**Background**

We make garden equipment on our own moulding and assembly lines and supply several retailers, who sell it under their own labels. They ask for a robotic lawn mower for small private gardens, whose owners want short grass without walking behind a machine. Each label wants its own look, so the outer skin must be changeable without touching the sealed working parts.

**Goals**

- Keep a lawn of up to 600 m² cut, working at most 12 hours a day.
- Climb and steer on slopes of 15 degrees.
- Let the owner set the cut by hand from 25 to 55 mm, in steps of 10 mm or finer.
- Run 75 minutes on a charge, on an 18 V battery at an average draw of 29 W. The cutter is rated at 2,800 rpm.
- Notice when it strikes something or is lifted. Lifting it or pressing a stop control must halt the cutter within 2 seconds.
- Let the owner change blades and battery with hand tools, from below.

**Constraints**

- 30,000 a year.
- No larger than 620 x 400 x 260 mm, and no heavier than 9 kg.
- Outdoors all season, in sun, rain and wet clippings; IP24.
- EN 50636-2-107 applies. A 12 mm test finger must not reach the blades through any opening in their guard.
- It stays inside a wire laid round the lawn, which carries a signal.
- It docks by itself on our charging station. The station's tongue is 60 mm wide and 12 mm thick, with front corners rounded to 8 mm, and its underside is 98 mm above the ground. Under it lie two contact strips, 15 mm wide and 40 mm between centres, which give 21 V and 1.1 A.

**Design reasoning**

**What the lawn asks**

1. **Sweep.** I choose a cut 180 mm wide and 0.4 m/s, or 0.38 on average with the weave of point 15. The mower goes home after 75 minutes, having swept 0.18 x 0.38 x 4,500 s = 308 m². Charging puts back the 2 Ah used in about 2 hours, so four runs fit into 12 hours. They sweep about 1,200 m², twice the lawn, which random paths need.

2. **Slope.** At the 9 kg limit, 15 degrees takes 23 N, and rolling in grass (0.1 of the weight) another 8.5 N. On wheels of 100 mm radius that is 1.6 N m each. If one wheel pushes alone in a turn, it needs 3.1 N m.

3. **Kerb.** The hardest knock is the whole mower landing on one wheel at three times its weight: 9 x 9.81 x 3 = 265 N.

**Three wheels round a cutter**

4. **Two driven rear wheels steer, and one caster carries the nose.** A steered front axle on this 300 mm wheelbase, at 30 degrees of lock, turns on a radius of 520 mm. Two driven wheels turn on the spot at the wire. Casters beside the cutter don't fit: the shield's radius of 97 plus a caster's sweep of 104 makes 201 mm, and half the permitted width is 200. One caster therefore runs ahead, 154 mm from the spindle, which leaves about 5 mm between its sweep and the shield.

5. **A loose shell hangs over a sealed tub.** With a fixed shell, a collision would show only as wheel current, at up to 2 x 4 N m / 0.1 m = 80 N. Here the shell stands on four rubber buffers and gives 5 mm. Magnets in two pegs move over Hall sensors inside the sealed chassis, so no cable crosses. The shell, cover and surround are also all that a label needs to change.

**Blades that give way**

6. **Three small blades swing on a disc.** A steel bar of 180 x 18 x 2 would carry about 5.8 J at 2,800 rpm into a stone or a foot. One swinging blade weighs 2.5 g and carries about 0.6 J. It folds back under the disc's 74 mm radius.

7. **The motor drives the disc directly.** It gives 0.135 N m, or 40 W at 2,800 rpm, and 0.26 N m at peak. The shield's skirt ends 4 mm below the blades. Slots 9 mm wide in its front let grass in standing.

**Setting the cut through a sealed lid**

8. **Only the cutting deck moves.** Raising the chassis instead would move all three wheels and the docking height. The dial turns a helical cam through 288 degrees, which lifts the deck by a pin: 40 mm in eight steps of 5, for cuts of 20 to 60 mm. A bellows closes the tub round the deck.

9. **Linear ball bearings guide the deck.** The pin lifts 31 mm off the line of the two guide rods. In plain sleeves 24 mm long with a friction of 0.3, lifting would take 1 / (1 - 2 x 0.3 x 31/24) = 4.4 times the deck's weight.

10. **A leaf spring in a notched wheel holds the setting.** The ramp climbs at 14 degrees, more than acetal's friction angle of about 11, so the cam alone could run back.

**Wheel torque past a water seal**

11. **Each wheel has its own axle.** On the gearbox's 8 mm shaft the kerb load would act 52 mm out: 265 x 52 / 50.3 = 274 MPa. A 12 mm axle with its outer bearing 26 mm from the wheel's middle sees 265 x 26 / 170 = 41 MPa. Both bearings and a lip seal sit in an aluminium pod, which an O-ring seals to the tub.

12. **The geared motors give 2 N m rated and 4 N m peak at 38 rpm.** That covers 1.6 and 3.1 N m. They lie end to end across the tub.

13. **A steel hexagon carries torque into the plastic wheel.** On the axle's flats, polypropylene would see 19 MPa at peak torque; on a hexagon 19 mm across flats it sees about 6.

**Stopping, docking and power**

14. **Stop button.** Its magnet holds two Hall switches, each with its own latch. A lost magnet or a broken lead also stops the mower. Shorted windings then brake all three motors. Two springs set 8 N at rest and 14 N when pressed.

15. **Lift.** When the nose is raised, the caster drops 6 mm and takes a magnet away from its sensor. A lift by the tail alone leaves the caster pressed in, so a motion sensor on the main board watches for it. Tilt alone would tell late: it stops the cutter at 25 degrees, well past a slope's 15, when the rear wheels are already 300 x sin 25 = 127 mm up. The mower therefore weaves: each wheel in turn runs 0.04 m/s slower for a second, which on the ground turns the mower at 0.04 / 0.304 = 0.13 rad/s, or 7.5 degrees a second. If it doesn't turn with its wheels for half a second, the cutter stops too. With up to a second for the disc to stop, that makes 1.5 s. The cutter runs only while the wheels drive.

16. **Dock.** A ramp and three ribs leave the tongue a way 14 mm high over two leaf contacts. On the ramp it presses them down 3.7 mm, with about 4 N.

17. **Pack and leads.** Five lithium cells give 18 V and 2.5 Ah, or 45 Wh. Cells of 2 Ah would end the run half a minute short, at 36 Wh / 29 W = 74.5 minutes, with no reserve for an ageing pack. The main board lies over the wheel motors, a front board reads the wire, and a panel board serves the keys. The leads from the nose run along the tub's walls in clips. The cutter's lead has slack for 40 mm of stroke and rises 4 mm clear of the rotor.

**Making 30,000 a year**

- Shell, cover, surround, lid, dock guide and stop button: ASA for the sun, injection moulded with draft. Slides form the shell's port and the label's recess.
- Tub, motor cup, bridge and hatch: glass-filled polypropylene, moulded. The tub needs a slide for each drive seat.
- Blade disc and caster fork: glass-filled nylon, moulded. Cam, index wheel and dial: acetal.
- Wheels: polypropylene, with TPE tyres moulded over a ridge that keys them.
- Pods: die-cast A380, all seats bored in one holding.
- Axles: 303 stainless, turned, milled and ground. Wheel drivers: sintered stainless.
- Blades: 420 stainless, blanked, hardened and ground.
- Bellows: moulded EPDM. Disc hub: turned aluminium.
- Bought: motors, battery, bearings, guide rods, seals, buffers, magnets, motion sensor, connectors and standard screws.

**Assembly**

1. Press the guide rod into the tub; set the second in its slot, where it finds its own place.
2. Fit the cutter unit, height unit, follower pin, bellows and shield.
3. Build each axle into its pod with its motor, and screw the pods to the tub.
4. Add contacts, caster, boards and battery; plug in the leads.
5. Build the lid, lay the sponge cord and close it with 14 screws.
6. Fit dial, disc, blades and wheels.
7. Screw the finished shell, with its buffers, to the tub; add dock guide and rear guard.

**Service**

- Blades: one screw each, from below.
- Battery: four screws and a hatch, with the rear guard left on. The lead has a loop, so that the pack comes out to be unplugged.

**Check against the brief**

- 600 m² in 12 hours: swept about twice on paper; to be tested.
- 15 degrees: torque met, 1.6 of 2 N m rated, and 3.1 of 4 N m peak in a turn. Grip on wet grass is to be tested.
- Cut of 25 to 55 mm in steps of 10: met, 20 to 60 in steps of 5.
- 75 minutes: met, 45 Wh / 29 W = 93 minutes when new. The pack lasts 75 minutes until it has lost 19% of its capacity.
- 18 V: met. Average draw of 29 W: to be tested; thick grass can load the cutter to 40 W and shorten the run.
- 2,800 rpm: met by the motor's rating.
- Strike and lift sensing, and the halt within 2 seconds: to be tested. For a lift by the tail alone, which the caster can't notice, the motion sensor halts the cutter in 0.5 + 1 = 1.5 s on paper. A slow lift of the tail must be tested too, as it looks like a slope until the weave fails. A hand that swings the tail sideways could delay the halt, and wheels that slip on wet grass could stop the cutter for nothing. The delayed halt stays open: the tail needs a lift sensor of its own, such as a switch on sprung mounts of the rear wheels, which isn't in the model yet.
- Blades and battery from below: met.
- Size: met, about 550 x 362 x 228 mm.
- Mass: met, 8.0 kg.
- IP24 and EN 50636-2-107: to be tested. The guard's slots are 9 mm against the 12 mm finger.
- Outdoors all season: not shown. ASA suits the sun, but the acetal dial, the keypad's PET film and polycarbonate window, and the polypropylene wheels, caps and rear guard need UV-stabilised grades, still to be specified. Clogging by wet clippings is to be tested.
- Wire: two coils read it; to be tested.
- Docking: the tongue fits. Its tip may arrive about 13 mm off centre, so the approach is to be tested.
- Exchangeable skin: met; four buffer screws hold the shell to the tub, and the sealed lid stays closed.
- 30,000 a year: met by the choice of processes; no moulded part needs machining.

The wheels have no brake: with power off, shorted windings let the mower creep on a slope, and it could creep off a step or against a child. The manual tells the owner to carry a stopped mower off the slope at once. Before release, its creep down 15 degrees must be measured. Measuring won't remove the hazard: each wheel drive needs a brake that holds without power, and the design has none so far.

design.py (build123d, millimetres) builds the pieces and their assembly, and ends with product, the parts list, where each made piece names the folder of its shop programs. Its other words: bodies: what moves as one, the first standing still; joins: how the copies of a body hold; joints: a tree, each at 0 in the pose drawn; holds_by: the pair that keeps a setting, or hand, or load; lifted: off the floor for this move; stops: copies that meet at the end of a range; followers: pushed along until they touch; rolls: how it runs on the floor; springs: their two ends; cables: drawn only; order: each copy with the way it comes from, and how far; show: about six seconds of the product at work; along: threaded on before the wire is fixed; bends: pressed aside as the other moves; yearly: how many are made in a year; spec: the ratings, loads, sizes and flows of such a product; turn: leaves its place by turning; drives: what moves each axis. Part 1 of 3:

FILE: design.py
import math
from functools import cache

from build123d import *


# x points forward from the drive axle, y to the left, z up from the lawn.
AXLE_Z = 100
DIAL_X = 162  # the height dial stands over the spindle
DRAFT, LEAST_DRAFT = 1, 0.6

# ---------------------------------------------------------------- outer skin
SHELL_WALL, COVER_WALL = 3.5, 2.8
COVER_GAP = 0.7  # between cover and shell
HEM_Z = 37
DECK_Z = 212.5
CROWN = 0.02  # a panel's rise over its width

# The left half of the cover, nose to arm: control points of its creases.
COVER_FOOT_Z = 80
COVER_ROWS = [
    # side, run out | side crease | shoulder | outer arm crease | inner arm crease | bonnet | middle | depth of the scoop
    [(396, 0), (387, 0, 134), (375, 0, 148), (364, 0, 158), (344, 0, 173), (336, 0, 175), (322, 0, 181), 0],
    [(395, 34), (386, 32, 134), (374, 29, 148), (362, 28, 158), (342, 19, 173), (334, 17, 176), (321, 6, 181), 0],
    [(386, 67), (378, 63, 134), (366, 58, 148), (355, 55, 158), (336, 38, 175), (329, 33, 177), (317, 11, 183), 0],
    [(370, 98), (364, 93, 135), (354, 87, 150), (346, 82, 159), (324, 55, 180), (318, 47, 181), (310, 14, 186), 0],
    [(349, 125), (344, 118, 136), (339, 110, 152), (333, 95, 168), (309, 65, 187), (305, 56, 187), (300, 15, 190), 1],
    [(326, 144), (322, 136, 137), (319, 128, 152), (312, 94, 182), (293, 69, 193), (291, 59, 192), (288, 15, 195), 3],
    [(302, 157), (299, 147, 140), (296, 140, 153), (288, 93, 192), (275, 70, 200), (274, 60, 198), (273, 15, 201), 5],
    [(272, 166), (271, 154, 144), (269, 145, 156), (262, 93, 201), (254, 70, 206), (254, 61, 204), (254, 15, 206), 6],
    [(238, 172), (237, 156, 148), (236, 146, 161), (233, 92, 208), (229, 70, 211), (229, 61, 209), (229, 15, 211), 7],
    [(200, 176), (200, 155, 152), (200, 145, 166), (200, 92, 213), (200, 70, 215), (200, 61, 213), (200, 15, 213), 7],
    [(172, 180), (172, 155, 156), (172, 144, 170), (172, 92, 216), (172, 70, 218), (172, 61, 216), (172, 15, 213), 7],
    [(160, 181), (160, 154, 158), (160, 142, 173), (160, 92, 217), (160, 70, 219), (160, 61, 217), (160, 15, 213), 6],
    [(140, 178), (140, 139, 173), (140, 130, 184), (140, 92, 218), (140, 70, 220), (140, 61, 218), (140, 15, 213), 3],
    [(116, 170), (116, 122, 192), (116, 115, 200), (116, 92, 220), (116, 70, 222), (116, 61, 220), (116, 15, 213), 1],
    [(90, 150), (90, 111, 206), (90, 106, 212), (90, 92, 221), (90, 70, 223), (90, 61, 221), (90, 15, 213), 0],
    [(58, 135), (58, 107, 215), (58, 102, 219), (58, 92, 223), (58, 70, 225), (58, 61, 223), (58, 15, 213), 0],
    [(15, 130), (15, 106, 220), (15, 101, 223), (15, 92, 225), (15, 70, 226), (15, 61, 224), (15, 15, 213), 0],
    [(-25, 130), (-25, 106, 219), (-25, 101, 222), (-25, 92, 224), (-25, 70, 225), (-25, 61, 223), (-25, 15, 213), 0],
    [(-66, 130), (-66, 105, 217), (-66, 100, 220), (-66, 92, 222), (-66, 70, 223), (-66, 61, 221), (-66, 15, 211), 0],
]
# Outlines are corners with their radii: (x, y, r) in plan, (x, z, r) from the side, (y, z, r) from the front.
COVER_EDGE = [(420, 126, 0), (281, 126, 25), (257, 116, 20), (168, 132, 12), (112, 185, 90), (62, 211, 110), (5, 214.5, 200), (-80, 212.5, 0)]
COVER_NOTCH = [(42, 118, 0), (30, 129, 8)]
COVER_OPENING = [(330, 0, 40), (325, 23, 12), (252, 25, 14), (239, 49, 30), (222, 59, 22), (-14, 59, 15), (-27, 54, 10), (-55, 54, 5), (-55, 92, 6), (-20, 112, 0), (-20, 150, 0), (-90, 150, 0)]
WINDOW = [(264, 111, 3), (225, 130, 60), (180, 132, 40), (145, 106, 3)]
WINDOW_RECESS = [(312, 112, 4), (230, 136, 120), (177, 138, 44), (134, 101, 6)]
RECESS_DEPTH = 1
# The shell's skirt under the first rows of the cover.
SKIRT_ROWS = [
    # hem | crease | height of the ledge
    [(402, 0), (399, 0, 74), 83], [(400, 35), (397, 34, 74), 83], [(390, 70), (388, 68, 74), 83], [(373, 103), (371, 101, 74), 83],
    [(351, 131), (349, 128, 74), 84], [(327, 153), (325, 148, 74), 86], [(302, 169), (301, 162, 75), 93], [(273, 179), (272, 170, 79), 108],
    [(238, 181), (237, 174, 83), 114], [(200, 181), (200, 175, 87), 121], [(172, 181), (172, 175, 90), 126], [(152, 180), (154, 175, 92), 131],
    [(136, 172), (137, 167, 96), 146], [(116, 160), (116, 155, 100), 152], [(90, 138), (90, 134, 150), 185], [(58, 120), (58, 115, 180), 203],
]
# The shell's tail and wheel arches, from the middle of the tail forward.
TAIL_ROWS = [
    # hem | waist | outer crest | inner crest | valley | deck
    [(-153, 0), (-146, 0, 150), (-140, 0, 195), (-129, 0, 205), (-112, 0, 208), (-28, 0)],
    [(-152, 45), (-145, 43, 151), (-138, 42, 196), (-127, 40, 205), (-110, 36, 208), (-28, 12)],
    [(-147, 86), (-140, 84, 153), (-132, 80, 198), (-122, 74, 206), (-104, 66, 208), (-27, 22)],
    [(-140, 123), (-132, 119, 156), (-121, 110, 203), (-112, 102, 209), (-94, 88, 209), (-24, 28)],
    [(-128, 151), (-118, 144, 160), (-104, 130, 208), (-97, 121, 214), (-79, 103, 210), (-18, 30)],
    [(-104, 165), (-88, 157, 173), (-77, 138, 214), (-73, 129, 219), (-58, 110, 211), (-10, 30)],
    [(-62, 169), (-52, 160, 197), (-44, 139, 222), (-42, 131, 225), (-32, 112, 212), (2, 30)],
    [(-15, 169), (-10, 160, 207), (-8, 139, 227), (-8, 131, 229), (-2, 112, 213), (16, 30)],
    [(30, 169), (25, 161, 206), (30, 141, 225), (30, 132, 227), (28, 113, 212), (35, 30)],
    [(68, 167), (59, 162, 194), (67, 142, 213), (68, 134, 215), (58, 114, 207), (55, 30)],
    [(95, 164), (86, 160, 171), (97, 143, 190), (98, 135, 192), (84, 117, 193), (75, 30)],
    [(114, 157), (106, 152, 135), (116, 142, 157), (117, 136, 159), (107, 123, 170), (98, 30)],
    [(132, 140), (132, 136, 85), (132, 132, 105), (132, 126, 112), (132, 116, 130), (132, 30)],
]
ARCH_Y = 137
ARCH = [(123, 20, 0), (118, 130, 110), (97, 175, 110), (54, 210, 100), (22, 215, 8), (6, 209, 8), (-38, 208, 105), (-92, 170, 105), (-112, 118, 100), (-117, 20, 0)]
TAIL_GAP = [(200, 15, 0), (200, 57, 0), (134, 57, 6), (112, 116, 10)]
LIP_RISE, ARCH_LIP, ARCH_LIP_X, TAIL_BEAD = 1.2, 8, (0, 120), 4  # raised edges: height; width on the arches, and the x of their leaning ends at the lawn; width round the tail's gap
LABEL, LABEL_Z, LABEL_DEPTH = (110, 30, 4), 145, 0.8  # the recess for the rating label
DEFLECTOR = [(178, HEM_Z), (176.2, 57, 8), (156, 74), (144, 74), (144, HEM_Z)]
DEFLECTOR_X, DEFLECTOR_TOE = (108, 152), 12  # it turns in toward the wheel
PORT = [(29.5, 87, 7), (40, 108, 8), (33.5, 123, 6)]
PORT_FRAME = [(32.5, 81.5, 10), (45.5, 107.5, 13), (38, 125, 3)]  # narrow at its sill, so as not to sink
PORT_FACE = [(409, 0, 175), (388, 60, 0), (360, 60, 0)]
PORT_X = 370

WELL_FLOOR_Z = 186
WELL = [(246, 0, 90), (236, 45, 26), (220, 55, 19), (-14, 55, 19), (-36, 42, 12), (-39, 0, 200)]
WELL_DRAFT = 5
WELL_FOOT_Z = WELL_FLOOR_Z + 2
SHELL_OPENING = [(250, 0, 90), (240, 48, 30), (223, 59.5, 22), (-16, 59.5, 22), (-39, 44.5, 14), (-42, 0, 200)]
SURROUND = [*COVER_OPENING[:5], (-15, 59, 22), (-40, 45, 14), (-43.5, 0, 200)]
SURROUND_TOP = [(345, 172.5, 0), (296, 194.5, 250), (250, 209.5, 250), (170, 214, 900), (10, 217.5, 600), (-60, 215, 0)]
SURROUND_WALL = 2.5
BADGE = [(322, 0, 30), (319, 16, 7), (255, 17, 4)]
BADGE_RISE = 1.2

# ---------------------------------------------------------------- fastenings
HOUSING_SCREW = (3.9, 13)  # thread-forming, stainless
SMALL_SCREW = (2.9, 9.5)
HOUSING_PILOT, HOUSING_HOLE, HOUSING_BOSS = 3.1, 4.4, 8.4
SMALL_PILOT, SMALL_HOLE, SMALL_BOSS = 2.3, 3.4, 6.4
INSERT_D, INSERT_L = 5, 8  # M4 heat-set insert
PIN_SEAL, PIN_SEAL_SEAT = (3, 1), (5.3, 0.8)  # O-ring round what pierces the housing; its seat
SEAT_FLOOR = 2.5
COVER_SCREWS = [(300, 62, 172), (215, 78, 197), (95, 80, 207), (-34, 80, 206)]  # x, y, height of the seat
TONGUE_SCREWS = [(308, 0, 170), (268, 0, 185)]
SURROUND_EAR = (25, 68, 203)

# ---------------------------------------------------------------- chassis
WALL = 3
RIM_Z, FLOOR_Z, BELLY_Z = 144, 98, 58
TUB = [(336, 58, 34), (280, 94, 80), (205, 104, 200), (-90, 104, 22)]
TUB_DRAFT = 1.5
BELLY_X = (48, 56)
FLANGE_W, FLANGE_T = 9, 4.8
CORD_D, GROOVE_W, GROOVE_DEPTH, GROOVE_OUT = 3.5, 4, 2.3, 4.6
LID_SCREWS = [(348.5, 26), (312, 88.5), (233.5, 113), (145, 116.5), (55, 116.5), (-52, 116.5), (-102.5, 25)]
EAR_D = 9.5
CONSOLE = [(250, 64, 30), (205, 90, 40), (-81, 90, 22)]
CONSOLE_DRAFT = 8
BONNET = [(322, 20, 8), (322, 52, 22), (235, 62, 8), (235, 20, 8)]  # the left one of two
BONNET_Z = 156
VENT_AT, VENT_D, VENT_Z = (275, -39), 19, BONNET_Z + 4  # 2 cm2 of mesh pass the 380 cm3 that the deck displaces in a second
CABLE_CLIPS, CABLE_Z = [(104, 91), (216, 91)], 127

BUFFER_D, BUFFER_H, BUFFER_PLATE = 15, 30, 1.5
POSTS = [(268, 119, 118), (-112, 62, RIM_Z)]  # x, y, height of the buffer's foot
FLOAT = 5
PEGS = [(290, RIM_Z + WALL), (-61, WELL_FLOOR_Z)]  # x, height of the lid under it
PEG_D, PEG_LIFT, PEG_RING_H = 14, 3.5, 8
PEG_CAP, PEG_MAGNET = (13.5, 6, 1.5), (10, 5)  # bore, depth and wall of the rubber cap; diameter, height

BATTERY_X, BATTERY_Z = -55, BELLY_Z + 1.2
BATTERY = (38, 76, 52)
POCKET, POCKET_TOP = (44, 84), 114
PACK_PAD, PACK_PAD_Y = (30, 12, 4), 30  # foam, squeezed 30%
HATCH_SCREWS = [(BATTERY_X + dx, y) for dx in (-15, 15) for y in (-53, 53)]
GASKET_W, GASKET_T, GASKET_SET = 5, 2, 1.4
HATCH_RIB, HATCH_RIB_X = (118, 66, 10, 2), 22  # length at root and tip, height, thickness; they keep the hatch flat on its gasket
PACK_SOCKET = (-67.5, 0, 90)  # x, y, turn
PACK_WINDOW = (22, 44, 3, -63.5)  # in the pocket's roof, for plug and lead: length, width, radius, x

# ---------------------------------------------------------------- rear guard
GUARD = [(-142, 0, 520), (-132, 108, 14), (-40, 108, 0)]
GUARD_TOP = 113
GUARD_EDGE = [(-160, GUARD_TOP, 0), (-90, GUARD_TOP, 4), (-83, BELLY_Z, 0), (-20, BELLY_Z, 0)]
GUARD_DRAFT = 4
GUARD_RIBS, GUARD_PITCH = 15, 14
GUARD_SCREW, GUARD_TOWER = (-74, 80), (-102, 88)  # screws in its floor and at its top

# ---------------------------------------------------------------- boards
BOARD_T, BOARD_Z, PANEL_Z = 1.6, 126, 172
MOTION_SENSOR, MOTION_AT = (3, 2.5, 0.9), (8, 0)  # it notices a lift by the tail, which the caster can't
MAIN_BOARD = (-60, 78, 55)  # from x, to x, half width
MAIN_SCREWS = [(x, s * y) for x, y in ((71, 48), (BATTERY_X, 30)) for s in (1, -1)]
FRONT_BOARD = (280, 328, 56)
FRONT_SCREWS = [(x, s * y) for x, y in ((320, 32), (286, 49)) for s in (1, -1)]
PANEL_BOARD = (-68, 111, 45)
PANEL_SCREWS = [(x, s * y) for x, y in ((104, 38), (55, 19), (-52, 36)) for s in (1, -1)]
XH, VH = (2.5, 5.8, 7, 9.8), (3.96, 8.5, 10.9, 16.5)  # JST headers: pitch, depth, height, height with the plug
HEADERS = {"Motor": (8, *XH), "Spindle": (8, *VH), "Sensor": (9, *XH), "Panel": (10, *XH), "Charge": (2, *XH), "Battery": (3, *VH)}  # ways
MAIN_SOCKETS = {  # x, y, turn
    "Motor": [(8, 47, 180), (8, -47, 0)], "Spindle": [(70, 7.9, 90)], "Sensor": [(46, 47, 0)], "Panel": [(-30, -47, 0)], "Charge": [(46, -47, 0)], "Battery": [(-48, 0, 90)]}
FRONT_SOCKET, PANEL_SOCKET = (286, 30, 90), (-22, 37, 0)

# ---------------------------------------------------------------- wheel drives; z runs outward along the axle from the gearbox's face
GEARBOX_Y, WHEEL_Y = 100, 152
GEARMOTOR_D, GEARBOX_L, MOTOR_L = 42, 44, 42
GEARBOX_HOLES = 31  # the hole square of NEMA 17; pilot and tang are ordered to suit the pod
BEARING, OUTER_BEARING = (12, 28, 8), (12, 24, 6)  # 6001 and 6901
BEARING_Z = (2.3, 23)
SEAL_Z, SEAL_D, SEAL_W = 29.5, 22, 7  # DIN 3760 12 x 22 x 7
POD_NOSE, SEAT_PRESS = 38, 0.01  # the three seats are bored M7
SEAT_Y, SEAT_D = 116, 56
POD_SCREWS = 55
POD_RING = (SEAT_D, 2)
AXLE_FROM, AXLE_TO, COLLAR_D = 2.5, 69, 15
TANG, TANG_L = 5, 8
FLATS, FLATS_FROM, FLATS_TO = 8.2, 40, 56.5
DRIVER_AF, DRIVER_TO, DRIVER_FLANGE = 19, 57, (26, 2)  # it stands proud of the axle's shoulder, so that the nut clamps steel on steel
DRIVER_BORE = (BEARING[0], FLATS, 0.1)  # diameter, flats, play
WHEEL_WASHER = (8.4, 24, 2)  # ISO 7093
AXLE_THREAD, AXLE_RELIEF = 8, (6.2, 2)

# ---------------------------------------------------------------- wheels
WHEEL_R, TREAD_R, DRUM_R, WHEEL_WALL = 100, 91, 87.5, 3.6
WHEEL_OUT, WHEEL_IN = 26, -25
CLEATS, SPOKES, POCKET_ANGLE = 24, 5, 26
POCKET_MOUTH = [(80, 0, 75), (69, 39, 3), (18, 6, 2)]
POCKET_FLOOR = [(66, 0, 60), (58, 26, 2), (18.6, 1.8, 1)]
POCKET_Z = 7
CAP_D, CAP_Z, CAP_SKIRT = 36, 17.5, 29.6

# ---------------------------------------------------------------- cutting deck, drawn at a cut of 40
CUT_D, CUT_Z, STROKE = 180, 40, 40
BLADE, BLADE_HOLE, BLADE_TAIL, BEVEL = (35, 18, 0.6), 6.3, 9, 20
PIVOT_R, SHOULDER = round(math.sqrt(CUT_D ** 2 - BLADE[1] ** 2) / 2 - BLADE[0] + BLADE_TAIL, 1), (6, 1.2)
DISC_R, DISC_Z = 74, CUT_Z + SHOULDER[1]
HUB_Z, HUB_D, HUB_FLANGE, HUB_BOSS_D, HUB_H, HUB_PILOT = 50, 34, 5, 16, 13, (12, 2)
HUB_SCREW_R, SET_SCREW_Z, SPINDLE_D = 12.5, 9, 7  # the shaft's end, behind a shoulder of 8
END_WASHER, END_THREAD = (4.3, 12, 1), 8  # ISO 7093; M4 in the shaft's end
CUP_Z, CUP_TOP, CUP_R, NOTCH_H = 62.5, 152, (46.8, 48.4), 19
MOTOR_Z = CUP_Z + WALL
BLADE_MOTOR, BLADE_MOTOR_SCREW_R = (68, 27.4), 27
LEAD_R, LEAD_D = 40.5, 5  # where the motor's lead rises, 4 clear of the rotor
MOTOR_RING = (62, 1.5)  # O-ring under the blade motor
SHIELD_R, SHIELD_SCREW_R, SHIELD_SCREWS, SHIELD_Z = 97, 41.5, 6, CUT_Z - 4
COMB_SLOTS, COMB_ANGLE, COMB_SLOT = 11, 9, (9, 13)  # they let the grass in standing, and no finger
OPENING_R, RING_R, RING_SCREW_R, RING_SCREWS = 50, (63.5, 75), 69.5, 6
BELLOWS_R, BELLOWS_T, BELLOWS_FOLDS = (47.5, 62.5), 0.9, 7  # 40 Shore A, so that the deck sinks by its own weight
FLANGE, BEAD_R, BEAD_H = 1.2, (45.7, 65.3), 0.35  # only the beads on its flanges are squeezed
ROD_Y, ROD, ROD_Z, ROD_BOSS = 61, (8, 78), FLOOR_Z + SEAT_FLOOR, 14
ROD_FLOAT = 0.6  # the right rod finds its place across the mower in two slots
LINEAR = (8, 15, 24)  # LM8UU
SLEEVE_D, SLEEVE_L, SLEEVE_GRIP = 19.8, LINEAR[2] + 1.5, 10
FOLLOWER, FOLLOWER_Z, FOLLOWER_R = (5, 30), 147, 28  # ISO 8741
SETTINGS, STEP_ANGLE = 9, 36
DIAL_TURN = (SETTINGS - 1) * STEP_ANGLE
CAM_R, CAM_Z, CAM_WALL = (26, 34), (119, 171.7), 2.5
BRIDGE_Z, BRIDGE_FOOT_Z = CUP_TOP + STROKE / 2, 113
BRIDGE = [(44, 76, 5), (-38, 76, 5)]
BRIDGE_SCREWS = [(x, y) for x in (-24, 24) for y in (-86, 86)]
STEM_D, STEM_END, STEM_Z = 12, (11.4, 8.2), (165, 198.5)  # journal; diameter and flats of both ends
STEM_OFF = 0.5  # the flats lie off centre, so that cam and dial go on one way only
INDEX_R, INDEX_Z, NOTCH_DEPTH = 30, 178, 2.4
LEAF, LEAF_X, LEAF_R, LEAF_ANGLE, LEAF_FLANK = (56, 7.5, 0.5), 34.1, 2.4, 50, 4.7  # span, height, thickness

# ---------------------------------------------------------------- controls
DIAL_R, DIAL_Z, FLUTES = 33, (187.5, 207), 14
FLUTE_D, FLUTE_DEPTH = 18, 1.7
DIAL_CAP_D, CAP_T = 39, 2
SCALE_R, PAD_RISE = (34.2, 42), 1.2
KEYPAD = [(120, 45, 10), (58, 45, 10)]
DISPLAY_X = 99
DISPLAY = [(DISPLAY_X + 12, 28, 3), (DISPLAY_X, 37, 3), (DISPLAY_X - 12, 28, 3)]
KEY_X, KEY_Y, KEY = 73, (-28.5, -9.5, 9.5, 28.5), (8, 12)
FILM_T, PANE_T = 0.25, 1
STOP_X, STOP_STEM_Y, STOP_TRAVEL = 16, 16, 4
STOP_FOOT = [(45, 0, 300), (43.2, 41, 1), (40, 43.7, 1), (-7, 37.8, 3), (-13, 31, 3)]
STOP_TOP = [(35, 0, 300), (33.6, 28, 1), (25, 35.5, 1), (-2, 32, 3), (-8, 25, 3)]
STOP_Z, STOP_WAIST_Z, STOP_WALL = (WELL_FLOOR_Z + STOP_TRAVEL, 224), 206, 2.2
PLINTH, PLINTH_Z = [(39, 0, 300), (37, 37, 3), (-7, 31.5, 6)], 196
STOP_GUIDE_D, STOP_GUIDE_Z = 14.4, (185.5, 216)
STOP_BUSH = (8, 10, 30, 15, 1)  # bore, outside, length, flange, its thickness
STEM_WASHER, STEM_WASHER_SET = (6.4, 11, 2), 1.4  # foam, stretched over the stem
STOP_SPRING = (1.2, 18.5, 5, 31)  # wire, outside, coils, free length
STOP_MAGNET, STOP_POST_D, STOP_HOLE = (6, 5), 9.2, 11.6  # its post passes through the panel board
STOP_MAGNET_Z, STOP_HALL_R = PANEL_Z - 4.2, 8.1  # the Hall switches conduct when up, and let go from 3 mm down
RAIN_X, RAIN_Y, RAIN_Z, RAIN_L = -23, 5.5, 188, 22

# ---------------------------------------------------------------- caster and dock
CASTER_X, TRAIL, CASTER_R, CASTER_W, CASTER_DROP = 316, 16, 35, 32, 6
FORK_Z, FORK_GAP, FORK_HUB_Z = 74, 36.6, 86
BUSH = (8, 12, 8, 16, 2)  # bore, outside, length, flange, its thickness
TOWER_Z = (FORK_HUB_Z + BUSH[4], 108)
CASTER_STEM_D, CASTER_STEM_TOP, CASTER_AXLE_D = 7.9, 119.5, 6
TOWER_CAP = (17, 22, 1)  # bore, depth, wall
TOWER_RIB, TOWER_RIB_Y, CROSS_RIB = (255, 329.5), (-7, 0, 7), (CASTER_X - 6.5, 45)  # from x, to x; x, half length
CLIP_Z = TOWER_Z[1] + BUSH[4] + CASTER_DROP
CONTACT_AT, CONTACT, CONTACT_R = (322, 20), (10, 0.4), 2.5
CONTACT_RUNS = [(23, 16), (11, -48), (8, 0)]  # length of each flat, bend after it
GUIDE = [(400, 51, 0), (345, 35, 0)]
GUIDE_FLOOR, GUIDE_NOTCH = [(410, 86.5, 0), (382, 86.5, 0), (367, 97.5, 3), (335, 97.5, 0)], (365, 33)  # its ramp; the room for the contacts, wherever the shell floats
ROOF_RIB, ROOF_RIB_Y = [(410, 123.6, 0), (370, 123.6, 0), (355, 111.5, 3), (340, 111.5, 0)], (-12, 0, 12)  # with the ramp they leave a way 14 high
ROOF_RIB_X = 351
GUIDE_ROOM = [(355, 80), (382, 80), (381.5, 92), (370, 140), (356, 140)]
GUIDE_Z, GUIDE_SCREW = (84, 134), (362, 52)


def outline(corners, plane=Plane.XY):
    """A face through corners (u, v, radius); radii that don't fit their sides are made smaller."""
    points, count = [Vector(c[0], c[1]) for c in corners], len(corners)
    legs = [(points[k - 1] - p, points[(k + 1) % count] - p) for k, p in enumerate(points)]
    halves = [math.radians(a.get_angle(b)) / 2 for a, b in legs]
    reaches = [(c[2] if len(c) > 2 else 0) / math.tan(h) for c, h in zip(corners, halves)]
    bends = []
    for k, (p, (a, b), half, reach) in enumerate(zip(points, legs, halves, reaches)):
        if reach < 1e-3:
            bends.append([p])
            continue
        reach *= min(1, 0.95 * a.length / (reach + reaches[k - 1]), 0.95 * b.length / (reach + reaches[(k + 1) % count]))
        a, b, r = a.normalized(), b.normalized(), reach * math.tan(half)
        bends.append([p + a * reach, p + (a + b).normalized() * (r / math.sin(half) - r), p + b * reach])
    edges = []
    for k, bend in enumerate(bends):
        edges += [Edge.make_line(bends[k - 1][-1], bend[0])] + [Edge.make_three_point_arc(*bend) for _ in bend[2:]]
    face = Face(Wire(edges))
    return (face if face.normal_at().Z > 0 else -face).moved(plane.location)


def inset(corners, by):
    """The corners of an outline moved inward; outward if by is negative."""
    points = [Vector(c[0], c[1]) for c in corners]
    turn = math.copysign(1, sum(points[k - 1].cross(p).Z for k, p in enumerate(points)))
    moved = []
    for k, p in enumerate(points):
        a, b = (p - points[k - 1]).normalized(), (points[(k + 1) % len(points)] - p).normalized()
        q = p + Vector(0, 0, turn).cross(a + b) * (by / (1 + a.dot(b)))
        r = corners[k][2] if len(corners[k]) > 2 else 0
        moved.append((q.X, q.Y, r and max(r - by * math.copysign(1, turn * a.cross(b).Z), 0.3)))
    return moved


def both_sides(half):
    """A left half outline (x, y, radius) and its mirror image."""
    return [*half, *[(c[0], -c[1], *c[2:]) for c in reversed(half) if c[1]]]


def across(half):
    """A half outline (y, z, radius) and its mirror image."""
    return [*half, *[(-c[0], *c[1:]) for c in reversed(half) if c[0]]]


def prism(corners, z0, z1, draft=DRAFT, plane=Plane.XY):
    """The outline at z0, drawn to z1 and narrowing by the draft; it widens if that is negative."""
    if not draft:
        return Solid.extrude(outline(corners, plane.offset(z0)), plane.z_dir * (z1 - z0))
    end = inset(corners, abs(z1 - z0) * math.tan(math.radians(draft)))
    return Solid.make_loft([outline(c, plane.offset(z)).outer_wire() for c, z in ((corners, z0), (end, z1))], ruled=True)


def under(line, drop=0, width=500, floor=0):
    """All that lies under a side view's line (x, z, radius)."""
    corners = [(x, z - drop, r) for x, z, r in line] + [(line[-1][0], floor), (line[0][0], floor)]
    return prism(corners, -width / 2, width / 2, 0, Plane.XZ)


def flipped(p):
    return Vector(p.X, -p.Y, p.Z)


def heading(rows, i, k):
    return (rows[min(i + 1, len(rows) - 1)][k] - (rows[i - 1][k] if i else flipped(rows[1][k]))).normalized()


def crowned(rows, hand, rises):
    """Rows with a point amid each panel, raised by rises(row, panel, width)."""
    out = []
    for i, row in enumerate(rows):
        out.append([row[0]])
        for k, (a, b) in enumerate(zip(row, row[1:])):
            normal = (heading(rows, i, k) + heading(rows, i, k + 1)).cross(b - a).normalized() * hand
            out[-1] += [(a + b) / 2 + normal * rises(i, k, (b - a).length), b]
    return out


def sunk(rows, hand, depth):
    """The rows of a skin that lies so deep under the given one."""
    out = []
    for i, row in enumerate(rows):
        out.append([])
        for k, p in enumerate(row):
            sides = [b - a for a, b in zip(row, row[1:])][max(k - 1, 0):k + 1]
            n, m = (heading(rows, i, k).cross(s).normalized() * hand for s in (sides[0], sides[-1]))
            out[-1].append(p - (n + m) * (depth / (1 + n.dot(m))))
    return out


def hull(rows, z0, z1, end_x):
    """A solid of panels between faired creases; the first lies level at z0, the last at z1, and all end at end_x."""
    rails = []
    for k in range(len(rows[0])):
        level = {0: z0, len(rows[0]) - 1: z1}.get(k)
        half = [Vector(end_x if row is rows[-1] else row[k].X, row[k].Y, row[k].Z if level is None else level) for row in rows]
        c = [flipped(p) for p in half[:0:-1]] + half
        points = [c[0], *[(a + b * 4 + d) / 6 for a, b, d in zip(c, c[1:], c[2:])], c[-1]]
        rails.append(Edge.make_spline(points, [c[1] - c[0], c[-1] - c[-2]], parameters=list(range(len(c))), scale=False))
    panels = [Shell.make_loft([Wire([e]) for e in rails[k:k + 3]]).face() for k in range(0, len(rails) - 1, 2)]
    ends = [e for f in panels for e in f.edges() if all(abs(e.position_at(t).X - end_x) < 1e-4 for t in (0, 0.5, 1))]
    chords = [Edge.make_line(e @ 0, e @ 1) for e in (rails[0], rails[-1])]
    caps = [Face(Wire([rails[0], chords[0]])), Face(Wire([rails[-1], chords[1]])), Face(Wire(ends + chords))]
    return Solid(Shell(panels + caps))


@cache
def cover_rows():
    rows = [[Vector(*r[0], COVER_FOOT_Z), *map(Vector, r[1:7]), Vector(min(r[6][0], 300 - i), r[6][1] / 3, 190)] for i, r in enumerate(COVER_ROWS)]
    return crowned(rows, 1, lambda i, k, width: 0 if k in (0, 6) else CROWN * width - (k == 2) * (COVER_ROWS[i][7] + CROWN * width * (i > 3)))


@cache
def cover_body(depth=0):
    """The cover's form, or what lies so deep under its face."""
    return hull(sunk(cover_rows(), 1, depth), COVER_FOOT_Z - depth, 190 - depth, COVER_ROWS[-1][0][0] - depth)


@cache
def nose_body(depth=0):
    """The shell from the nose to the wheel arches."""
    rows = []
    for i, ((hem, crease, ledge_z), c) in enumerate(zip(SKIRT_ROWS, sunk(cover_rows(), 1, COVER_WALL + COVER_GAP))):
        hem, crease, ledge = Vector(*hem, HEM_Z), Vector(crease), c[0] + (c[2] - c[0]) * ((ledge_z - c[0].Z) / (c[2].Z - c[0].Z))
        seat, middle = c[10] - Vector(0, 0, 3), Vector(min(c[12].X, 232 - i), c[12].Y, 201)
        rows.append([hem, (hem + crease) / 2, crease, (crease + ledge) / 2, ledge, (ledge + c[2]) / 2, *c[2:7], (c[6] + seat) / 2, seat, (seat + middle) / 2, middle])
    return hull(sunk(rows, 1, depth), HEM_Z - depth, 201 - depth, SKIRT_ROWS[-1][0][0] + depth)


@cache
def tail_body(depth=0):
    """The shell's tail, rear deck and wheel arches."""
    rows = [[Vector(*r[0], HEM_Z), *map(Vector, r[1:5]), Vector(*r[5], DECK_Z)] for r in TAIL_ROWS]
    rows = crowned(rows, -1, lambda i, k, width: (0, 0.03, 0.05, -0.06 * (i > 3), 0.01 * (i < 6))[k] * width)
    return hull(sunk(rows, -1, depth), HEM_Z - max(depth, 0), DECK_Z - depth, TAIL_ROWS[-1][0][0] - depth)


def level(z):
    return Plane.XY.offset(z)


def pairs(points):
    """Each point and its twin on the right side."""
    return [(p[0], side * p[1], *p[2:]) for p in points for side in (1, -1)]


def oblong(length, width, radius=0, x=0, y=0):
    return [(x + u * length / 2, y + v * width / 2, radius) for u, v in ((1, -1), (1, 1), (-1, 1), (-1, -1))]


def section(corners):
    """Half a section (r, z, radius), to be turned about z."""
    return outline(corners, Plane.XZ)


def cone(d, root, tip, draft=DRAFT, x=0, y=0):
    """A boss or core pin along z: d across at its tip, wider at its root by the draft."""
    plane = Plane((x, y, root), x_dir=(1, 0, 0), z_dir=(0, 0, tip - root))
    if not draft:
        return Solid.make_cylinder(d / 2, abs(tip - root), plane)
    return Solid.make_cone(d / 2 + abs(tip - root) * math.tan(math.radians(draft)), d / 2, abs(tip - root), plane)


def core_pin(d, mouth, tip, x=0, y=0):
    """A hole that is d across at its mouth and narrows by the least draft."""
    return cone(d - 2 * abs(tip - mouth) * math.tan(math.radians(LEAST_DRAFT)), mouth, tip, LEAST_DRAFT, x, y)


def boss(d, root, tip, draft=DRAFT):
    add(cone(d, root, tip, draft))


def bore(d, mouth, floor, draft=0):
    add(cone(d, mouth, floor, draft), mode=Mode.SUBTRACT)


def rib(a, b, root, tip, t=2):
    """A rib from a to b in plan, t thick at its tip."""
    a, b = Vector(a), Vector(b)
    side = (b - a).normalized().cross(Vector(0, 0, t / 2))
    return prism([tuple(p)[:2] for p in (a + side, b + side, b - side, a - side)], tip, root, -0.6)


def flatted(d, flats, z0, z1, play=0, off=0):
    """A round with two flats."""
    return cone(d + play, z0, z1, 0) & prism(oblong(flats + play, 2 * d, 0, off), z0, z1, 0)


def mirrored(shape):
    return shape.mirror(Plane.XZ)


def strip(runs, radius, t, width):
    """A bent strip along x, its lower face on z = 0: flats (length, bend after it), radius inside the bends."""
    at, way, lower, upper = Vector(), 0, [], []
    for length, bend in [(0, 0), *runs]:
        along = Vector(1, 0).rotate(Axis.Z, way)
        half = math.radians(bend) / 2
        lead = (radius + t / 2) * abs(math.tan(half))
        at += along * (length + lead)
        up = Vector(0, t / 2 / math.cos(half)).rotate(Axis.Z, way + bend / 2)
        lower.append((*tuple(at - up)[:2], bend and radius + t * (bend > 0)))
        upper.append((*tuple(at + up)[:2], bend and radius + t * (bend < 0)))
        way += bend
        at += Vector(lead, 0).rotate(Axis.Z, way)
    return prism([(x, z + t / 2, r) for x, z, r in lower + upper[::-1]], -width / 2, width / 2, 0, Plane.XZ)


# ================================================================ shell, cover, surround
SEATS = pairs([*COVER_SCREWS, SURROUND_EAR]) + TONGUE_SCREWS


def deflectors(depth):
    corners = [(y, HEM_Z - depth if z < HEM_Z + depth + 1 else z, r) for y, z, r in inset(DEFLECTOR, depth)]
    rear, front = DEFLECTOR_X
    left = Solid.extrude(outline(corners, Plane.YZ.offset(front)), (rear - front, -DEFLECTOR_TOE, 0))
    return [left, mirrored(left)]


def port():
    return prism(across(PORT), PORT_X, PORT_X + 40, -DRAFT, Plane.YZ)


def raised_edges():
    """The lips on the front half of the wheel arches, and the bead round the tail's gap."""
    rear, front = ARCH_LIP_X
    lip = prism(inset(ARCH, -ARCH_LIP), -220, -ARCH_Y - 5, 0, Plane.XZ) & prism(oblong(front - rear, 500, 0, (rear + front) / 2), 0, 240, 3)
    bead = prism(inset(across(TAIL_GAP), -TAIL_BEAD), -170, -100, 0, Plane.YZ)
    return [tail_body(-LIP_RISE) & edge for edge in (lip, mirrored(lip), bead)]


def peg(x, z):
    """A hollow peg with four gussets; its foot is at z."""
    ribs = [rib((x - 30, side * 30), (x + 30, -side * 30), 220, z + 9, 1.8) & cone(PEG_D - 1, 220, z + 9, 40, x) for side in (1, -1)]
    return cone(PEG_D, 220, z, LEAST_DRAFT, x) + ribs - core_pin(PEG_MAGNET[0] - 1.2, z, 220, x)


@cache
def shell_outside():
    """The shell's form, with the sockets for the bosses of cover and surround."""
    with BuildPart() as form:
        add(nose_body())
        add(tail_body())
        add(raised_edges())
        add(prism(oblong(*LABEL, 0, LABEL_Z), -135, -155, -DRAFT, Plane.YZ) - tail_body(LABEL_DEPTH), mode=Mode.SUBTRACT)
        add(deflectors(0))
        add(prism(across(PORT_FRAME), PORT_X + 4, PORT_X + 30, DRAFT, Plane.YZ) & prism(both_sides(PORT_FACE), 70, 130, 5))
        add([cone(HOUSING_BOSS + 1.2, 235, z, 2, x, y) for x, y, z in SEATS], mode=Mode.SUBTRACT)
    return form.part


@cache
def shell_inside():
    """The room under the shell, and its openings."""
    with BuildPart() as room:
        add(nose_body(SHELL_WALL))
        add(tail_body(SHELL_WALL))
        add(deflectors(SHELL_WALL))
        arch = prism(ARCH, -220, -ARCH_Y, 0, Plane.XZ)
        add([arch, mirrored(arch)])
        add(prism(across(TAIL_GAP), -170, -100, 0, Plane.YZ))
        bosses = [cone(HOUSING_BOSS + 6, 235, z - SEAT_FLOOR, 2, x, y) for x, y, z in SEATS]
        holes = [cone(HOUSING_HOLE, z - 4, z + 1, 0, x, y) for x, y, z in SEATS]
        for x, y, z in pairs(POSTS):
            bosses.append(cone(2 * INSERT_D, 220, z + BUFFER_H, 0.6, x, y) - core_pin(INSERT_D - 0.3, z + BUFFER_H, 220, x, y))
            holes.append(cone(INSERT_D, z + BUFFER_H - 1, z + BUFFER_H + 8.5, 0, x, y))
        for x, y in pairs([GUIDE_SCREW]):
            bosses.append(cone(SMALL_BOSS, 165, GUIDE_Z[1], DRAFT, x, y))
            holes.append(cone(SMALL_PILOT, GUIDE_Z[1] - 1, GUIDE_Z[1] + 9, 0, x, y))
        for x, z in PEGS:
            bosses.append(peg(x, z + PEG_LIFT))
            holes.append(cone(PEG_MAGNET[0] + 0.1, z, z + PEG_LIFT + PEG_MAGNET[1], 0, x))
        bosses += [rib((ROOF_RIB_X, y), (400, y), 180, ROOF_RIB[-1][1], 1.8) - under(ROOF_RIB) for y in ROOF_RIB_Y]
        add(bosses, mode=Mode.SUBTRACT)
        add(holes)
        add(prism(inset(both_sides(SHELL_OPENING), -0.4), 180, 235, 0.6))
    return room.part


def make_shell():
    with BuildPart() as shell:
        add(shell_outside())
        add(shell_inside(), mode=Mode.SUBTRACT)
        add(port(), mode=Mode.SUBTRACT)
    return shell.part


@cache
def cover_outside():
    """The cover's form, with its windows and the opening for the surround."""
    with BuildPart() as form:
        add(cover_body())
        recess = prism(WINDOW_RECESS, 150, 230, -DRAFT) - cover_body(RECESS_DEPTH)
        add([recess, mirrored(recess)], mode=Mode.SUBTRACT)
        window = prism(inset(WINDOW, 0.5), 150, 230, -DRAFT)
        add([window, mirrored(window)], mode=Mode.SUBTRACT)
        add(prism(both_sides(COVER_OPENING), 165, 235, -0.6), mode=Mode.SUBTRACT)
    return form.part


@cache
def cover_inside():
    """The room under the cover, and all that lies under its edge."""
    with BuildPart() as room:
        add(cover_body(COVER_WALL))
        lips = prism(both_sides([(54, 62.4), (-15, 62.4, 12), (-28, 57.4, 10), (-51.6, 57.4, 2), (-51.6, 90, 3), (-17, 110), (-17, 150), (-90, 150)]), 232, 205, 0.6)
        add(lips, mode=Mode.SUBTRACT)
        add(under(COVER_EDGE, width=440, floor=60))
        add(prism(across(COVER_NOTCH), PORT_X, PORT_X + 40, 0, Plane.YZ))
        x, y, _ = SURROUND_EAR
        add(prism(oblong(16, 2 * y, 0, x), 205, 217.8, 3))
        add([cone(HOUSING_BOSS, 232, z, DRAFT / 2, x, y) - core_pin(HOUSING_PILOT + 0.1, z, 232, x, y) for x, y, z in pairs(COVER_SCREWS)], mode=Mode.SUBTRACT)
    return room.part


def make_cover():
    with BuildPart() as cover:
        add(cover_outside())
        add(cover_inside(), mode=Mode.SUBTRACT)
    return cover.part


def well(wall):
    return prism(inset(both_sides(WELL), 2.4 - wall), WELL_FOOT_Z - (not wall), 225, -WELL_DRAFT)


def make_surround():
    with BuildPart() as surround:
        add(prism(inset(both_sides(SURROUND), 0.1), 165, 225, 0))
        x, y, _ = SURROUND_EAR
        add(prism(oblong(13, 2 * y + 13, 6, x), 205, 225, 0))
        add(under(SURROUND_TOP, SURROUND_WALL), mode=Mode.SUBTRACT)
        add(well(SURROUND_WALL))
        for x, y, z in pairs([SURROUND_EAR]) + TONGUE_SCREWS:
            with Locations((x, y)):
                boss(HOUSING_BOSS, 225, z, DRAFT / 2)
                bore(HOUSING_PILOT - 0.2, z, z + (11.5 if y else 16), 0.6)
        add(under(SURROUND_TOP), mode=Mode.INTERSECT)
        add(prism(both_sides(BADGE), 170, 220, 0) & (under(SURROUND_TOP, -BADGE_RISE) - under(SURROUND_TOP, 1)))
        add(well(0), mode=Mode.SUBTRACT)
    return surround.part


def guide_form(wall=0):
    return prism(inset(both_sides(GUIDE), wall), GUIDE_Z[1] + wall, GUIDE_Z[0] + wall, 3) - under(GUIDE_FLOOR, 1.2 * (SEAT_FLOOR - wall))


def guide_room():
    """What the nose leaves for the guide."""
    return prism(GUIDE_ROOM, -65, 65, 0, Plane.XZ)


def make_dock_guide():
    """The funnel behind the port: its walls and its ramp lead the station's tongue onto the contacts."""
    with BuildPart() as guide:
        add(guide_form())
        for x, y in pairs([GUIDE_SCREW]):
            add(prism(oblong(10, 26, 4.5, x, y - math.copysign(8, y)), GUIDE_Z[1], GUIDE_Z[1] - SEAT_FLOOR, 0))
        add(guide_form(SEAT_FLOOR), mode=Mode.SUBTRACT)
        add(guide_room(), mode=Mode.INTERSECT)
        end, half = GUIDE_NOTCH
        add(prism(oblong(40, 2 * half, 1.5, end - 20), GUIDE_Z[0], GUIDE_FLOOR[-1][1] + 1, 0), mode=Mode.SUBTRACT)
        with Locations(pairs([GUIDE_SCREW])):
            bore(SMALL_HOLE, GUIDE_Z[1] - 4, GUIDE_Z[1])
    return guide.part


# ================================================================ chassis
RING_POINTS = [(DIAL_X + p.position.X, p.position.Y) for p in PolarLocations(RING_SCREW_R, RING_SCREWS)]


def seat_plane(side):
    """On the gearbox's face, z outward."""
    return Plane((0, side * GEARBOX_Y, AXLE_Z), x_dir=(1, 0, 0), z_dir=(0, side, 0))


def tub_form(wall):
    with BuildPart() as form:
        add(prism(inset(both_sides(TUB), wall - WALL), RIM_Z, BELLY_Z + wall, TUB_DRAFT))
        add(under([(400, FLOOR_Z + wall, 0), (BELLY_X[1] - wall, FLOOR_Z + wall, 6 + wall), (BELLY_X[0] - wall, BELLY_Z + wall, 12 - wall), (0, BELLY_Z + wall, 0)]), mode=Mode.SUBTRACT)
        fillet([e for e in form.edges() if e.bounding_box().max.Z < FLOOR_Z + wall + 0.1 and abs(e.center().Y) + max(e.center().X - 200, -e.center().X, 0) > 85 and abs(e.tangent_at(0.5).Z) < 0.99], 5 - wall)
    return form.part


def outrigger(front):
    """The left bracket for a buffer of the shell: a sunk cup at the front, a ribbed lug at the rear."""
    x, y, z = POSTS[not front]
    with BuildPart() as bracket:
        if front:
            extrude(outline([(x - 22, y - 15), (x + 21, y - 22), (x + 15.5, y + 3), (x - 15.5, y + 3)], level(RIM_Z)), -WALL)
            with Locations((x, y)):
                boss(BUFFER_D + 2 * FLOAT + 6, RIM_Z, z - WALL, 2)
                bore(BUFFER_D + 2 * FLOAT + 1, RIM_Z, z, 2)
            add(cone(2.6, z - WALL, z, 0, x, y + 11), mode=Mode.SUBTRACT)  # drain
        else:
            extrude(outline([(x + 15, y - 16), (x + 15, y + 16), (x - 9, y + 11, 6), (x - 9, y - 11, 6)], level(RIM_Z)), -WALL)
            add([rib((x + 20.5, y + dy), (x - 2, y + dy), RIM_Z - 1, RIM_Z - 14) for dy in (-9, 9)])
        with Locations((x, y)):
            bore(4.5, z - WALL, z)
    return bracket.part


def drive_seat():
    """Collar and bosses for a drive pod, and what the side core forms in them."""
    face = SEAT_Y - GEARBOX_Y
    with BuildPart() as collar:
        boss(SEAT_D + 8.4, 3.5, face)
        with GridLocations(POD_SCREWS, POD_SCREWS, 2, 2):
            boss(HOUSING_BOSS + 1, 3.5, face)
    with BuildPart() as holes:
        boss(SEAT_D, face, -2, 0.6)
        boss(SEAT_D + 5.8, face, face - 0.75 * POD_RING[1], 0)
        with GridLocations(POD_SCREWS, POD_SCREWS, 2, 2):
            boss(HOUSING_PILOT, face, face - 11.5, 0)
    return collar.part, holes.part


def tower_ribs():
    """The gussets under the floor that brace the caster's tower."""
    (rear, front), (x, half), root, tip = TOWER_RIB, CROSS_RIB, FLOOR_Z + 0.5, TOWER_Z[0] + 1
    slope = under([(front + 1, root, 0), (CASTER_X + 8, tip, 0), (CASTER_X - 16, tip, 0), (rear - 1, root, 0)])
    wings = prism(across([(half + 1, FLOOR_Z + 1), (half + 1, root), (10, tip)]), x - 5, x + 5, 0, Plane.YZ)
    return [*[rib((rear, y), (front, y), root, tip - 1, 2.2) - slope for y in TOWER_RIB_Y], rib((x, -half), (x, half), root, tip - 1, 2.2) & wings]


def rod_slot(z0, z1, x=0):
    """For the right rod: close along the mower, free across it."""
    return prism(oblong(ROD[0] + 0.1, ROD[0] + 2 * ROD_FLOAT, 3.5, x, -ROD_Y), z0, z1, 0)

def tub_bosses():
    """The ribs and bosses that stand in the tub."""
    floor, belly = FLOOR_Z + WALL - 1, BELLY_Z + WALL - 1
    bosses = [cone(HOUSING_BOSS, RIM_Z, RIM_Z - 14, DRAFT, *p) for p in pairs(LID_SCREWS)]
    bosses += [cone(HOUSING_BOSS, belly, BELLY_Z + 14, DRAFT, *p) for p in HATCH_SCREWS + pairs([GUARD_SCREW])]
    bosses += [cone(SMALL_BOSS, floor, FLOOR_Z + 10, DRAFT, *p) for p in RING_POINTS]
    bosses += [cone(ROD_BOSS, floor, CUP_TOP - SLEEVE_L - STROKE / 2, DRAFT, *p) for p in pairs([(DIAL_X, ROD_Y)])]
    bosses += [cone(HOUSING_BOSS, floor, BRIDGE_FOOT_Z, DRAFT, DIAL_X + x, y) for x, y in BRIDGE_SCREWS]
    bosses += [cone(BUSH[1] + 5, floor, z, DRAFT, CASTER_X) for z in TOWER_Z]
    bosses += [cone(SMALL_BOSS, POCKET_TOP + 1 if x < 0 else floor, BOARD_Z, DRAFT, x, y) for x, y in MAIN_SCREWS + FRONT_SCREWS]
    bosses += [cone(HOUSING_BOSS, RIM_Z, GUARD_TOP, DRAFT, *p) for p in pairs([GUARD_TOWER])]
    ribs = [rib((x, -103.2), (x, 103.2), belly + 0.5, belly + 12) for x in (-14, 22)]
    ribs += [rib((x, -w), (x, w), floor + 0.5, floor + 8) for x, w in ((81, 103.8), (248, 98.2))]
    ribs += [rib((x, y), (x + 11, 0.96 * y), RIM_Z - 1, GUARD_TOP + 1, 2.2) for x, y in pairs([GUARD_TOWER])]
    ribs += tower_ribs()
    for x, y in pairs(CABLE_CLIPS):
        side = math.copysign(1, y)
        ribs.append(rib((x, y - 7 * side), (x, side * (104 if x < 200 else 102.6)), floor + 0.5, CABLE_Z + 6) - prism([(y - 3, CABLE_Z + 7), (y - 2.2, CABLE_Z - 2.5, 2), (y + 2.2, CABLE_Z - 2.5, 2), (y + 3, CABLE_Z + 7)], x - 3, x + 3, 0, Plane.YZ))
    ribs += [prism(oblong(14, 1.8, 0, x, y + dy), FLOOR_Z + 1, FLOOR_Z - 1.5, 0) for x, y in pairs([CONTACT_AT]) for dy in (-CONTACT[0] / 2 - 1.1, CONTACT[0] / 2 + 1.1)]
    ribs += [rib((BATTERY_X + side * (BATTERY[0] / 2 + 0.7), y), (BATTERY_X + side * (POCKET[0] / 2 + 0.5), y), POCKET_TOP + 1, BELLY_Z + 5) for side in (1, -1) for y in (-27, 27)]
    ribs += [rib((BATTERY_X + x, side * (BATTERY[1] / 2 + 0.7)), (BATTERY_X + x, side * (POCKET[1] / 2 + 0.5)), POCKET_TOP + 1, BELLY_Z + 5) for side in (1, -1) for x in (-8, 8)]
    return bosses + ribs


def tub_holes():
    floor = FLOOR_Z + WALL
    holes = [cone(HOUSING_PILOT, RIM_Z, RIM_Z - 12, 0, *p) for p in pairs(LID_SCREWS)]
    holes += [cone(HOUSING_PILOT, BELLY_Z, BELLY_Z + 11.5, 0, *p) for p in HATCH_SCREWS + pairs([GUARD_SCREW])]
    holes += [cone(SMALL_PILOT, FLOOR_Z, FLOOR_Z + 7.5, 0, *p) for p in RING_POINTS]
    holes += [cone(HOUSING_PILOT, GUARD_TOP, RIM_Z, 0, *p) + cone(4, RIM_Z, GUARD_TOP + 12, LEAST_DRAFT, *p) for p in pairs([GUARD_TOWER])]
    holes += [cone(ROD[0] - 0.08, BOARD_Z, ROD_Z, 0, DIAL_X, ROD_Y), rod_slot(ROD_Z, BOARD_Z, DIAL_X)]
    holes += [cone(HOUSING_PILOT, BRIDGE_FOOT_Z, floor, 0, DIAL_X + x, y) for x, y in BRIDGE_SCREWS]
    holes += [cone(SMALL_PILOT, BOARD_Z, BOARD_Z - 9.5, 0, *p) for p in MAIN_SCREWS + FRONT_SCREWS]
    holes += [cone(3.4, FLOOR_Z, BOARD_Z - 11.5, 0.6, x, y) for x, y in MAIN_SCREWS + FRONT_SCREWS if x > 0]
    holes += [cone(d, FLOOR_Z, floor, 0, *p) for d, p in [(2 * OPENING_R, (DIAL_X, 0)), *[(SMALL_HOLE, p) for p in pairs([CONTACT_AT])]]]
    holes += [cone(PIN_SEAL_SEAT[0], FLOOR_Z, FLOOR_Z + PIN_SEAL_SEAT[1], 0, *p) for p in pairs([CONTACT_AT])]
    return holes + [cone(BUSH[1] - 0.08, *TOWER_Z, 0, CASTER_X), prism(oblong(*PACK_WINDOW), POCKET_TOP, POCKET_TOP + WALL, 0)]


def lugs():
    """A lug for each screw of the lid, reaching out from the flange."""
    edge = outline(inset(both_sides(TUB), 3 - FLANGE_W)).outer_wire()
    for point in map(Vector, pairs(LID_SCREWS)):
        root = edge.closest_points(Vertex(point))[0]
        reach = (point - root).length + EAR_D / 2
        yield outline([(0, -11), (reach + 0.3, -EAR_D / 2 + 0.8, 4.6), (reach + 0.3, EAR_D / 2 - 0.8, 4.6), (0, 11)], Plane(root + (0, 0, RIM_Z), x_dir=point - root, z_dir=(0, 0, 1)))


def make_tub():
    rim, (collar, seat_holes) = both_sides(TUB), drive_seat()
    with BuildPart() as tub:
        add(tub_form(0))
        add([prism(inset(rim, -FLANGE_W), RIM_Z, RIM_Z - FLANGE_T), *[seat_plane(side) * collar for side in (1, -1)]])
        extrude(list(lugs()), -WALL)
        add(tub_form(WALL), mode=Mode.SUBTRACT)
        add(prism(oblong(POCKET[0] + 2 * WALL, POCKET[1] + 2 * WALL, 7, BATTERY_X), BELLY_Z, POCKET_TOP + WALL, TUB_DRAFT))
        add(prism(oblong(*POCKET, 4, BATTERY_X), BELLY_Z, POCKET_TOP, TUB_DRAFT), mode=Mode.SUBTRACT)
        brackets = [outrigger(True), outrigger(False)]
        add([*brackets, *map(mirrored, brackets), *tub_bosses()])
        groove = outline(inset(rim, -GROOVE_OUT - GROOVE_W / 2), level(RIM_Z)) - outline(inset(rim, -GROOVE_OUT + GROOVE_W / 2), level(RIM_Z))
        add([extrude(groove, -GROOVE_DEPTH, mode=Mode.PRIVATE), *tub_holes(), *[seat_plane(side) * seat_holes for side in (1, -1)]], mode=Mode.SUBTRACT)
    return tub.part


def make_lid_seal():
    """Round sponge cord, joined to a ring."""
    path = outline(inset(both_sides(TUB), -GROOVE_OUT)).outer_wire()
    with BuildPart() as seal:
        with BuildSketch(Plane(path @ 0, z_dir=path % 0)):
            Circle(CORD_D / 2)
        sweep(path=path)
    return seal.part


def lid_form(wall):
    with BuildPart() as form:
        for corners, top in ((both_sides(CONSOLE), WELL_FLOOR_Z), (BONNET, BONNET_Z), ([(x, -y, r) for x, y, r in BONNET], BONNET_Z)):
            with BuildPart(mode=Mode.PRIVATE) as dome:
                add(prism(inset(corners, wall), top - wall, RIM_Z + 1 - wall, -CONSOLE_DRAFT))
                fillet(dome.edges().group_by(Axis.Z)[-1], 4.5 - wall)
            add(dome.part)
    return form.part


def make_lid():
    rim, top, ceiling = both_sides(TUB), WELL_FLOOR_Z, WELL_FLOOR_Z - WALL
    with BuildPart() as lid:
        extrude([outline(inset(rim, -FLANGE_W), level(RIM_Z)), *lugs()], WALL)
        with Locations(pairs(LID_SCREWS)):
            bore(HOUSING_HOLE, RIM_Z, RIM_Z + WALL)
        add(lid_form(0))
        add(lid_form(WALL), mode=Mode.SUBTRACT)
        extrude(outline(inset(rim, 0.4), level(RIM_Z)) - outline(inset(rim, 2.4), level(RIM_Z)), -3)  # spigot
        # vent: a raised seat for the mesh, with a cross under it
        with Locations(VENT_AT):
            boss(VENT_D + 7, BONNET_Z, VENT_Z, 5)
            bore(VENT_D, BONNET_Z - WALL, VENT_Z, DRAFT)
            with PolarLocations(0, 2, angular_range=180):
                add(prism(oblong(VENT_D + 2, 2), VENT_Z - 2, VENT_Z, 0))
        # dial: scale ring with its ticks, and the stem's collar
        with Locations((DIAL_X, 0)):
            boss(2 * SCALE_R[1], top, top + PAD_RISE, 10)
            bore(2 * SCALE_R[0], top + PAD_RISE, top, 10)
            with PolarLocations(sum(SCALE_R) / 2, SETTINGS, -DIAL_TURN / 2, DIAL_TURN, endpoint=True):
                add(prism(oblong(5.5, 1.4), top + PAD_RISE, top + PAD_RISE - 0.6, 0), mode=Mode.SUBTRACT)
            boss(STEM_D + 6.5, top, top + 5)
            bore(STEM_D + 0.3, ceiling, top + 5)
            bore(STEM_D + 2.4, top + 5, top + 2.8)
        # keypad
        add(prism(inset(both_sides(KEYPAD), -2), top, top + PAD_RISE, 20))
        add(prism(inset(both_sides(DISPLAY), 0.5), ceiling, top + PAD_RISE, -DRAFT), mode=Mode.SUBTRACT)
        add(prism(inset(both_sides(DISPLAY), -2.2), top + PAD_RISE - PANE_T, top + PAD_RISE, 0), mode=Mode.SUBTRACT)
        add([prism(oblong(KEY[0] + 0.6, KEY[1] + 0.6, 3.3, KEY_X, y), ceiling, top + PAD_RISE, -DRAFT) for y in KEY_Y], mode=Mode.SUBTRACT)
        # stop button
        add(prism(both_sides(PLINTH), top, PLINTH_Z, 8))
        add(prism(inset(both_sides(PLINTH), WALL - 0.4), ceiling, PLINTH_Z - WALL, 8), mode=Mode.SUBTRACT)
        with Locations(pairs([(STOP_X, STOP_STEM_Y)])):
            for end in STOP_GUIDE_Z:
                boss(STOP_GUIDE_D, PLINTH_Z - 1, end, LEAST_DRAFT)
            bore(STOP_BUSH[1] - 0.08, *STOP_GUIDE_Z)
            bore(STEM_WASHER[1] + 0.2, STOP_GUIDE_Z[0], STOP_GUIDE_Z[0] + STEM_WASHER_SET)
        # rain pins, and the ridge between them
        add(prism(oblong(12, 2.8, 1, RAIN_X + 2), top, RAIN_Z + 0.6, 5))
        with Locations(pairs([(RAIN_X, RAIN_Y)])):
            boss(8, top, RAIN_Z, 10)
            boss(7, ceiling, PANEL_Z)
            bore(3.2, PANEL_Z, RAIN_Z)
            bore(PIN_SEAL_SEAT[0], RAIN_Z, RAIN_Z - PIN_SEAL_SEAT[1])
        # the rings that end the shell's travel, open at the sides to drain
        inner = PEG_CAP[0] + 2 * (PEG_CAP[2] + FLOAT) - 0.07
        for x, z in PEGS:
            add(cone(inner + 4.4, z, z + PEG_RING_H, DRAFT, x) - cone(inner, z + PEG_RING_H, z, LEAST_DRAFT, x) - prism(oblong(3, 40, 0, x), z, z + PEG_RING_H, -3))
        with Locations(PANEL_SCREWS):
            boss(SMALL_BOSS, ceiling, PANEL_Z)
            bore(SMALL_PILOT, PANEL_Z, ceiling - 0.5)
    return lid.part


def make_battery_hatch():
    top = BELLY_Z - GASKET_SET
    with BuildPart() as hatch:
        add(prism(oblong(POCKET[0] + 2 * GASKET_W + 2, 120, 8, BATTERY_X), top, top - WALL, 0))
        with Locations(HATCH_SCREWS):
            boss(8, top, BELLY_Z, 0)
            bore(HOUSING_HOLE, top - WALL, BELLY_Z)
        spigot = inset(oblong(*POCKET, 4, BATTERY_X), 0.25)
        extrude(outline(spigot, level(top)) - outline(inset(spigot, 2), level(top)), BATTERY_Z - top)
        add([prism(oblong(POCKET[0] - 2, 2, 0, BATTERY_X, y), top, BATTERY_Z, 0) for y in (-24, 0, 24)])
        (root, tip, height, t), face = HATCH_RIB, top - WALL
        slopes = prism(across([(root / 2, face), (tip / 2, face - height)]), BATTERY_X - POCKET[0], BATTERY_X + POCKET[0], 0, Plane.YZ)
        for x in (BATTERY_X - HATCH_RIB_X, BATTERY_X + HATCH_RIB_X):
            add(rib((x, -root / 2), (x, root / 2), face, face - height, t) & slopes)
    return hatch.part


def make_hatch_gasket():
    with BuildPart() as gasket:
        with BuildSketch():
            RectangleRounded(POCKET[0] + 2 * GASKET_W, POCKET[1] + 2 * GASKET_W, 4 + GASKET_W)
            RectangleRounded(*POCKET, 4, mode=Mode.SUBTRACT)
        extrude(amount=GASKET_T)
    return gasket.part


def guard_form(wall=0):
    return prism(inset(both_sides(GUARD), wall), GUARD_TOP + wall / 10, BELLY_Z - WALL + wall, GUARD_DRAFT)


def make_rear_guard():
    top, bottom = GUARD_TOP, BELLY_Z - WALL
    with BuildPart() as guard:
        add(guard_form())
        rows = ((top, 0, 4.4), (bottom + 12, 1.5, 3.5), (bottom, 8, 3.1))  # height, set back, thickness
        places = [(k - (GUARD_RIBS - 1) / 2) * GUARD_PITCH for k in range(GUARD_RIBS)]
        with Locations([(GUARD[0][0] + 5 + (y / 32) ** 2, y) for y in places]):
            add(Solid.make_loft([outline(oblong(18, t, 1, back), level(z)).outer_wire() for z, back, t in rows], ruled=True))
        add(guard_form(WALL), mode=Mode.SUBTRACT)
        add(under(GUARD_EDGE[::-1]), mode=Mode.INTERSECT)
        # two hollow towers, ribbed to the walls, take the upper screws
        for x, y in pairs([GUARD_TOWER]):
            add([rib((x, y), end, bottom + 1, top - 4, 1.6) & guard_form(1) for end in ((x - 40, y), (x, 1.3 * y))])
        with Locations(pairs([GUARD_TOWER])):
            boss(HOUSING_BOSS + 5, bottom + 1, top)
            bore(HOUSING_BOSS, bottom, top - WALL, DRAFT)
            bore(HOUSING_HOLE, top - WALL, top)
        x, y = GUARD_SCREW
        add(prism(both_sides([(0, 130), (x + 9, 130), (x + 9, y - 12, 5), (x - 18, y - 12, 5)]), bottom - 1, BELLY_Z + 1, 0), mode=Mode.SUBTRACT)
        with Locations(pairs([GUARD_SCREW])):
            bore(HOUSING_HOLE, bottom, BELLY_Z)
        with Locations(pairs([POSTS[1][:2]])):
            bore(10, bottom, BELLY_Z)  # drains, and the key's way to the rear buffers
    return guard.part
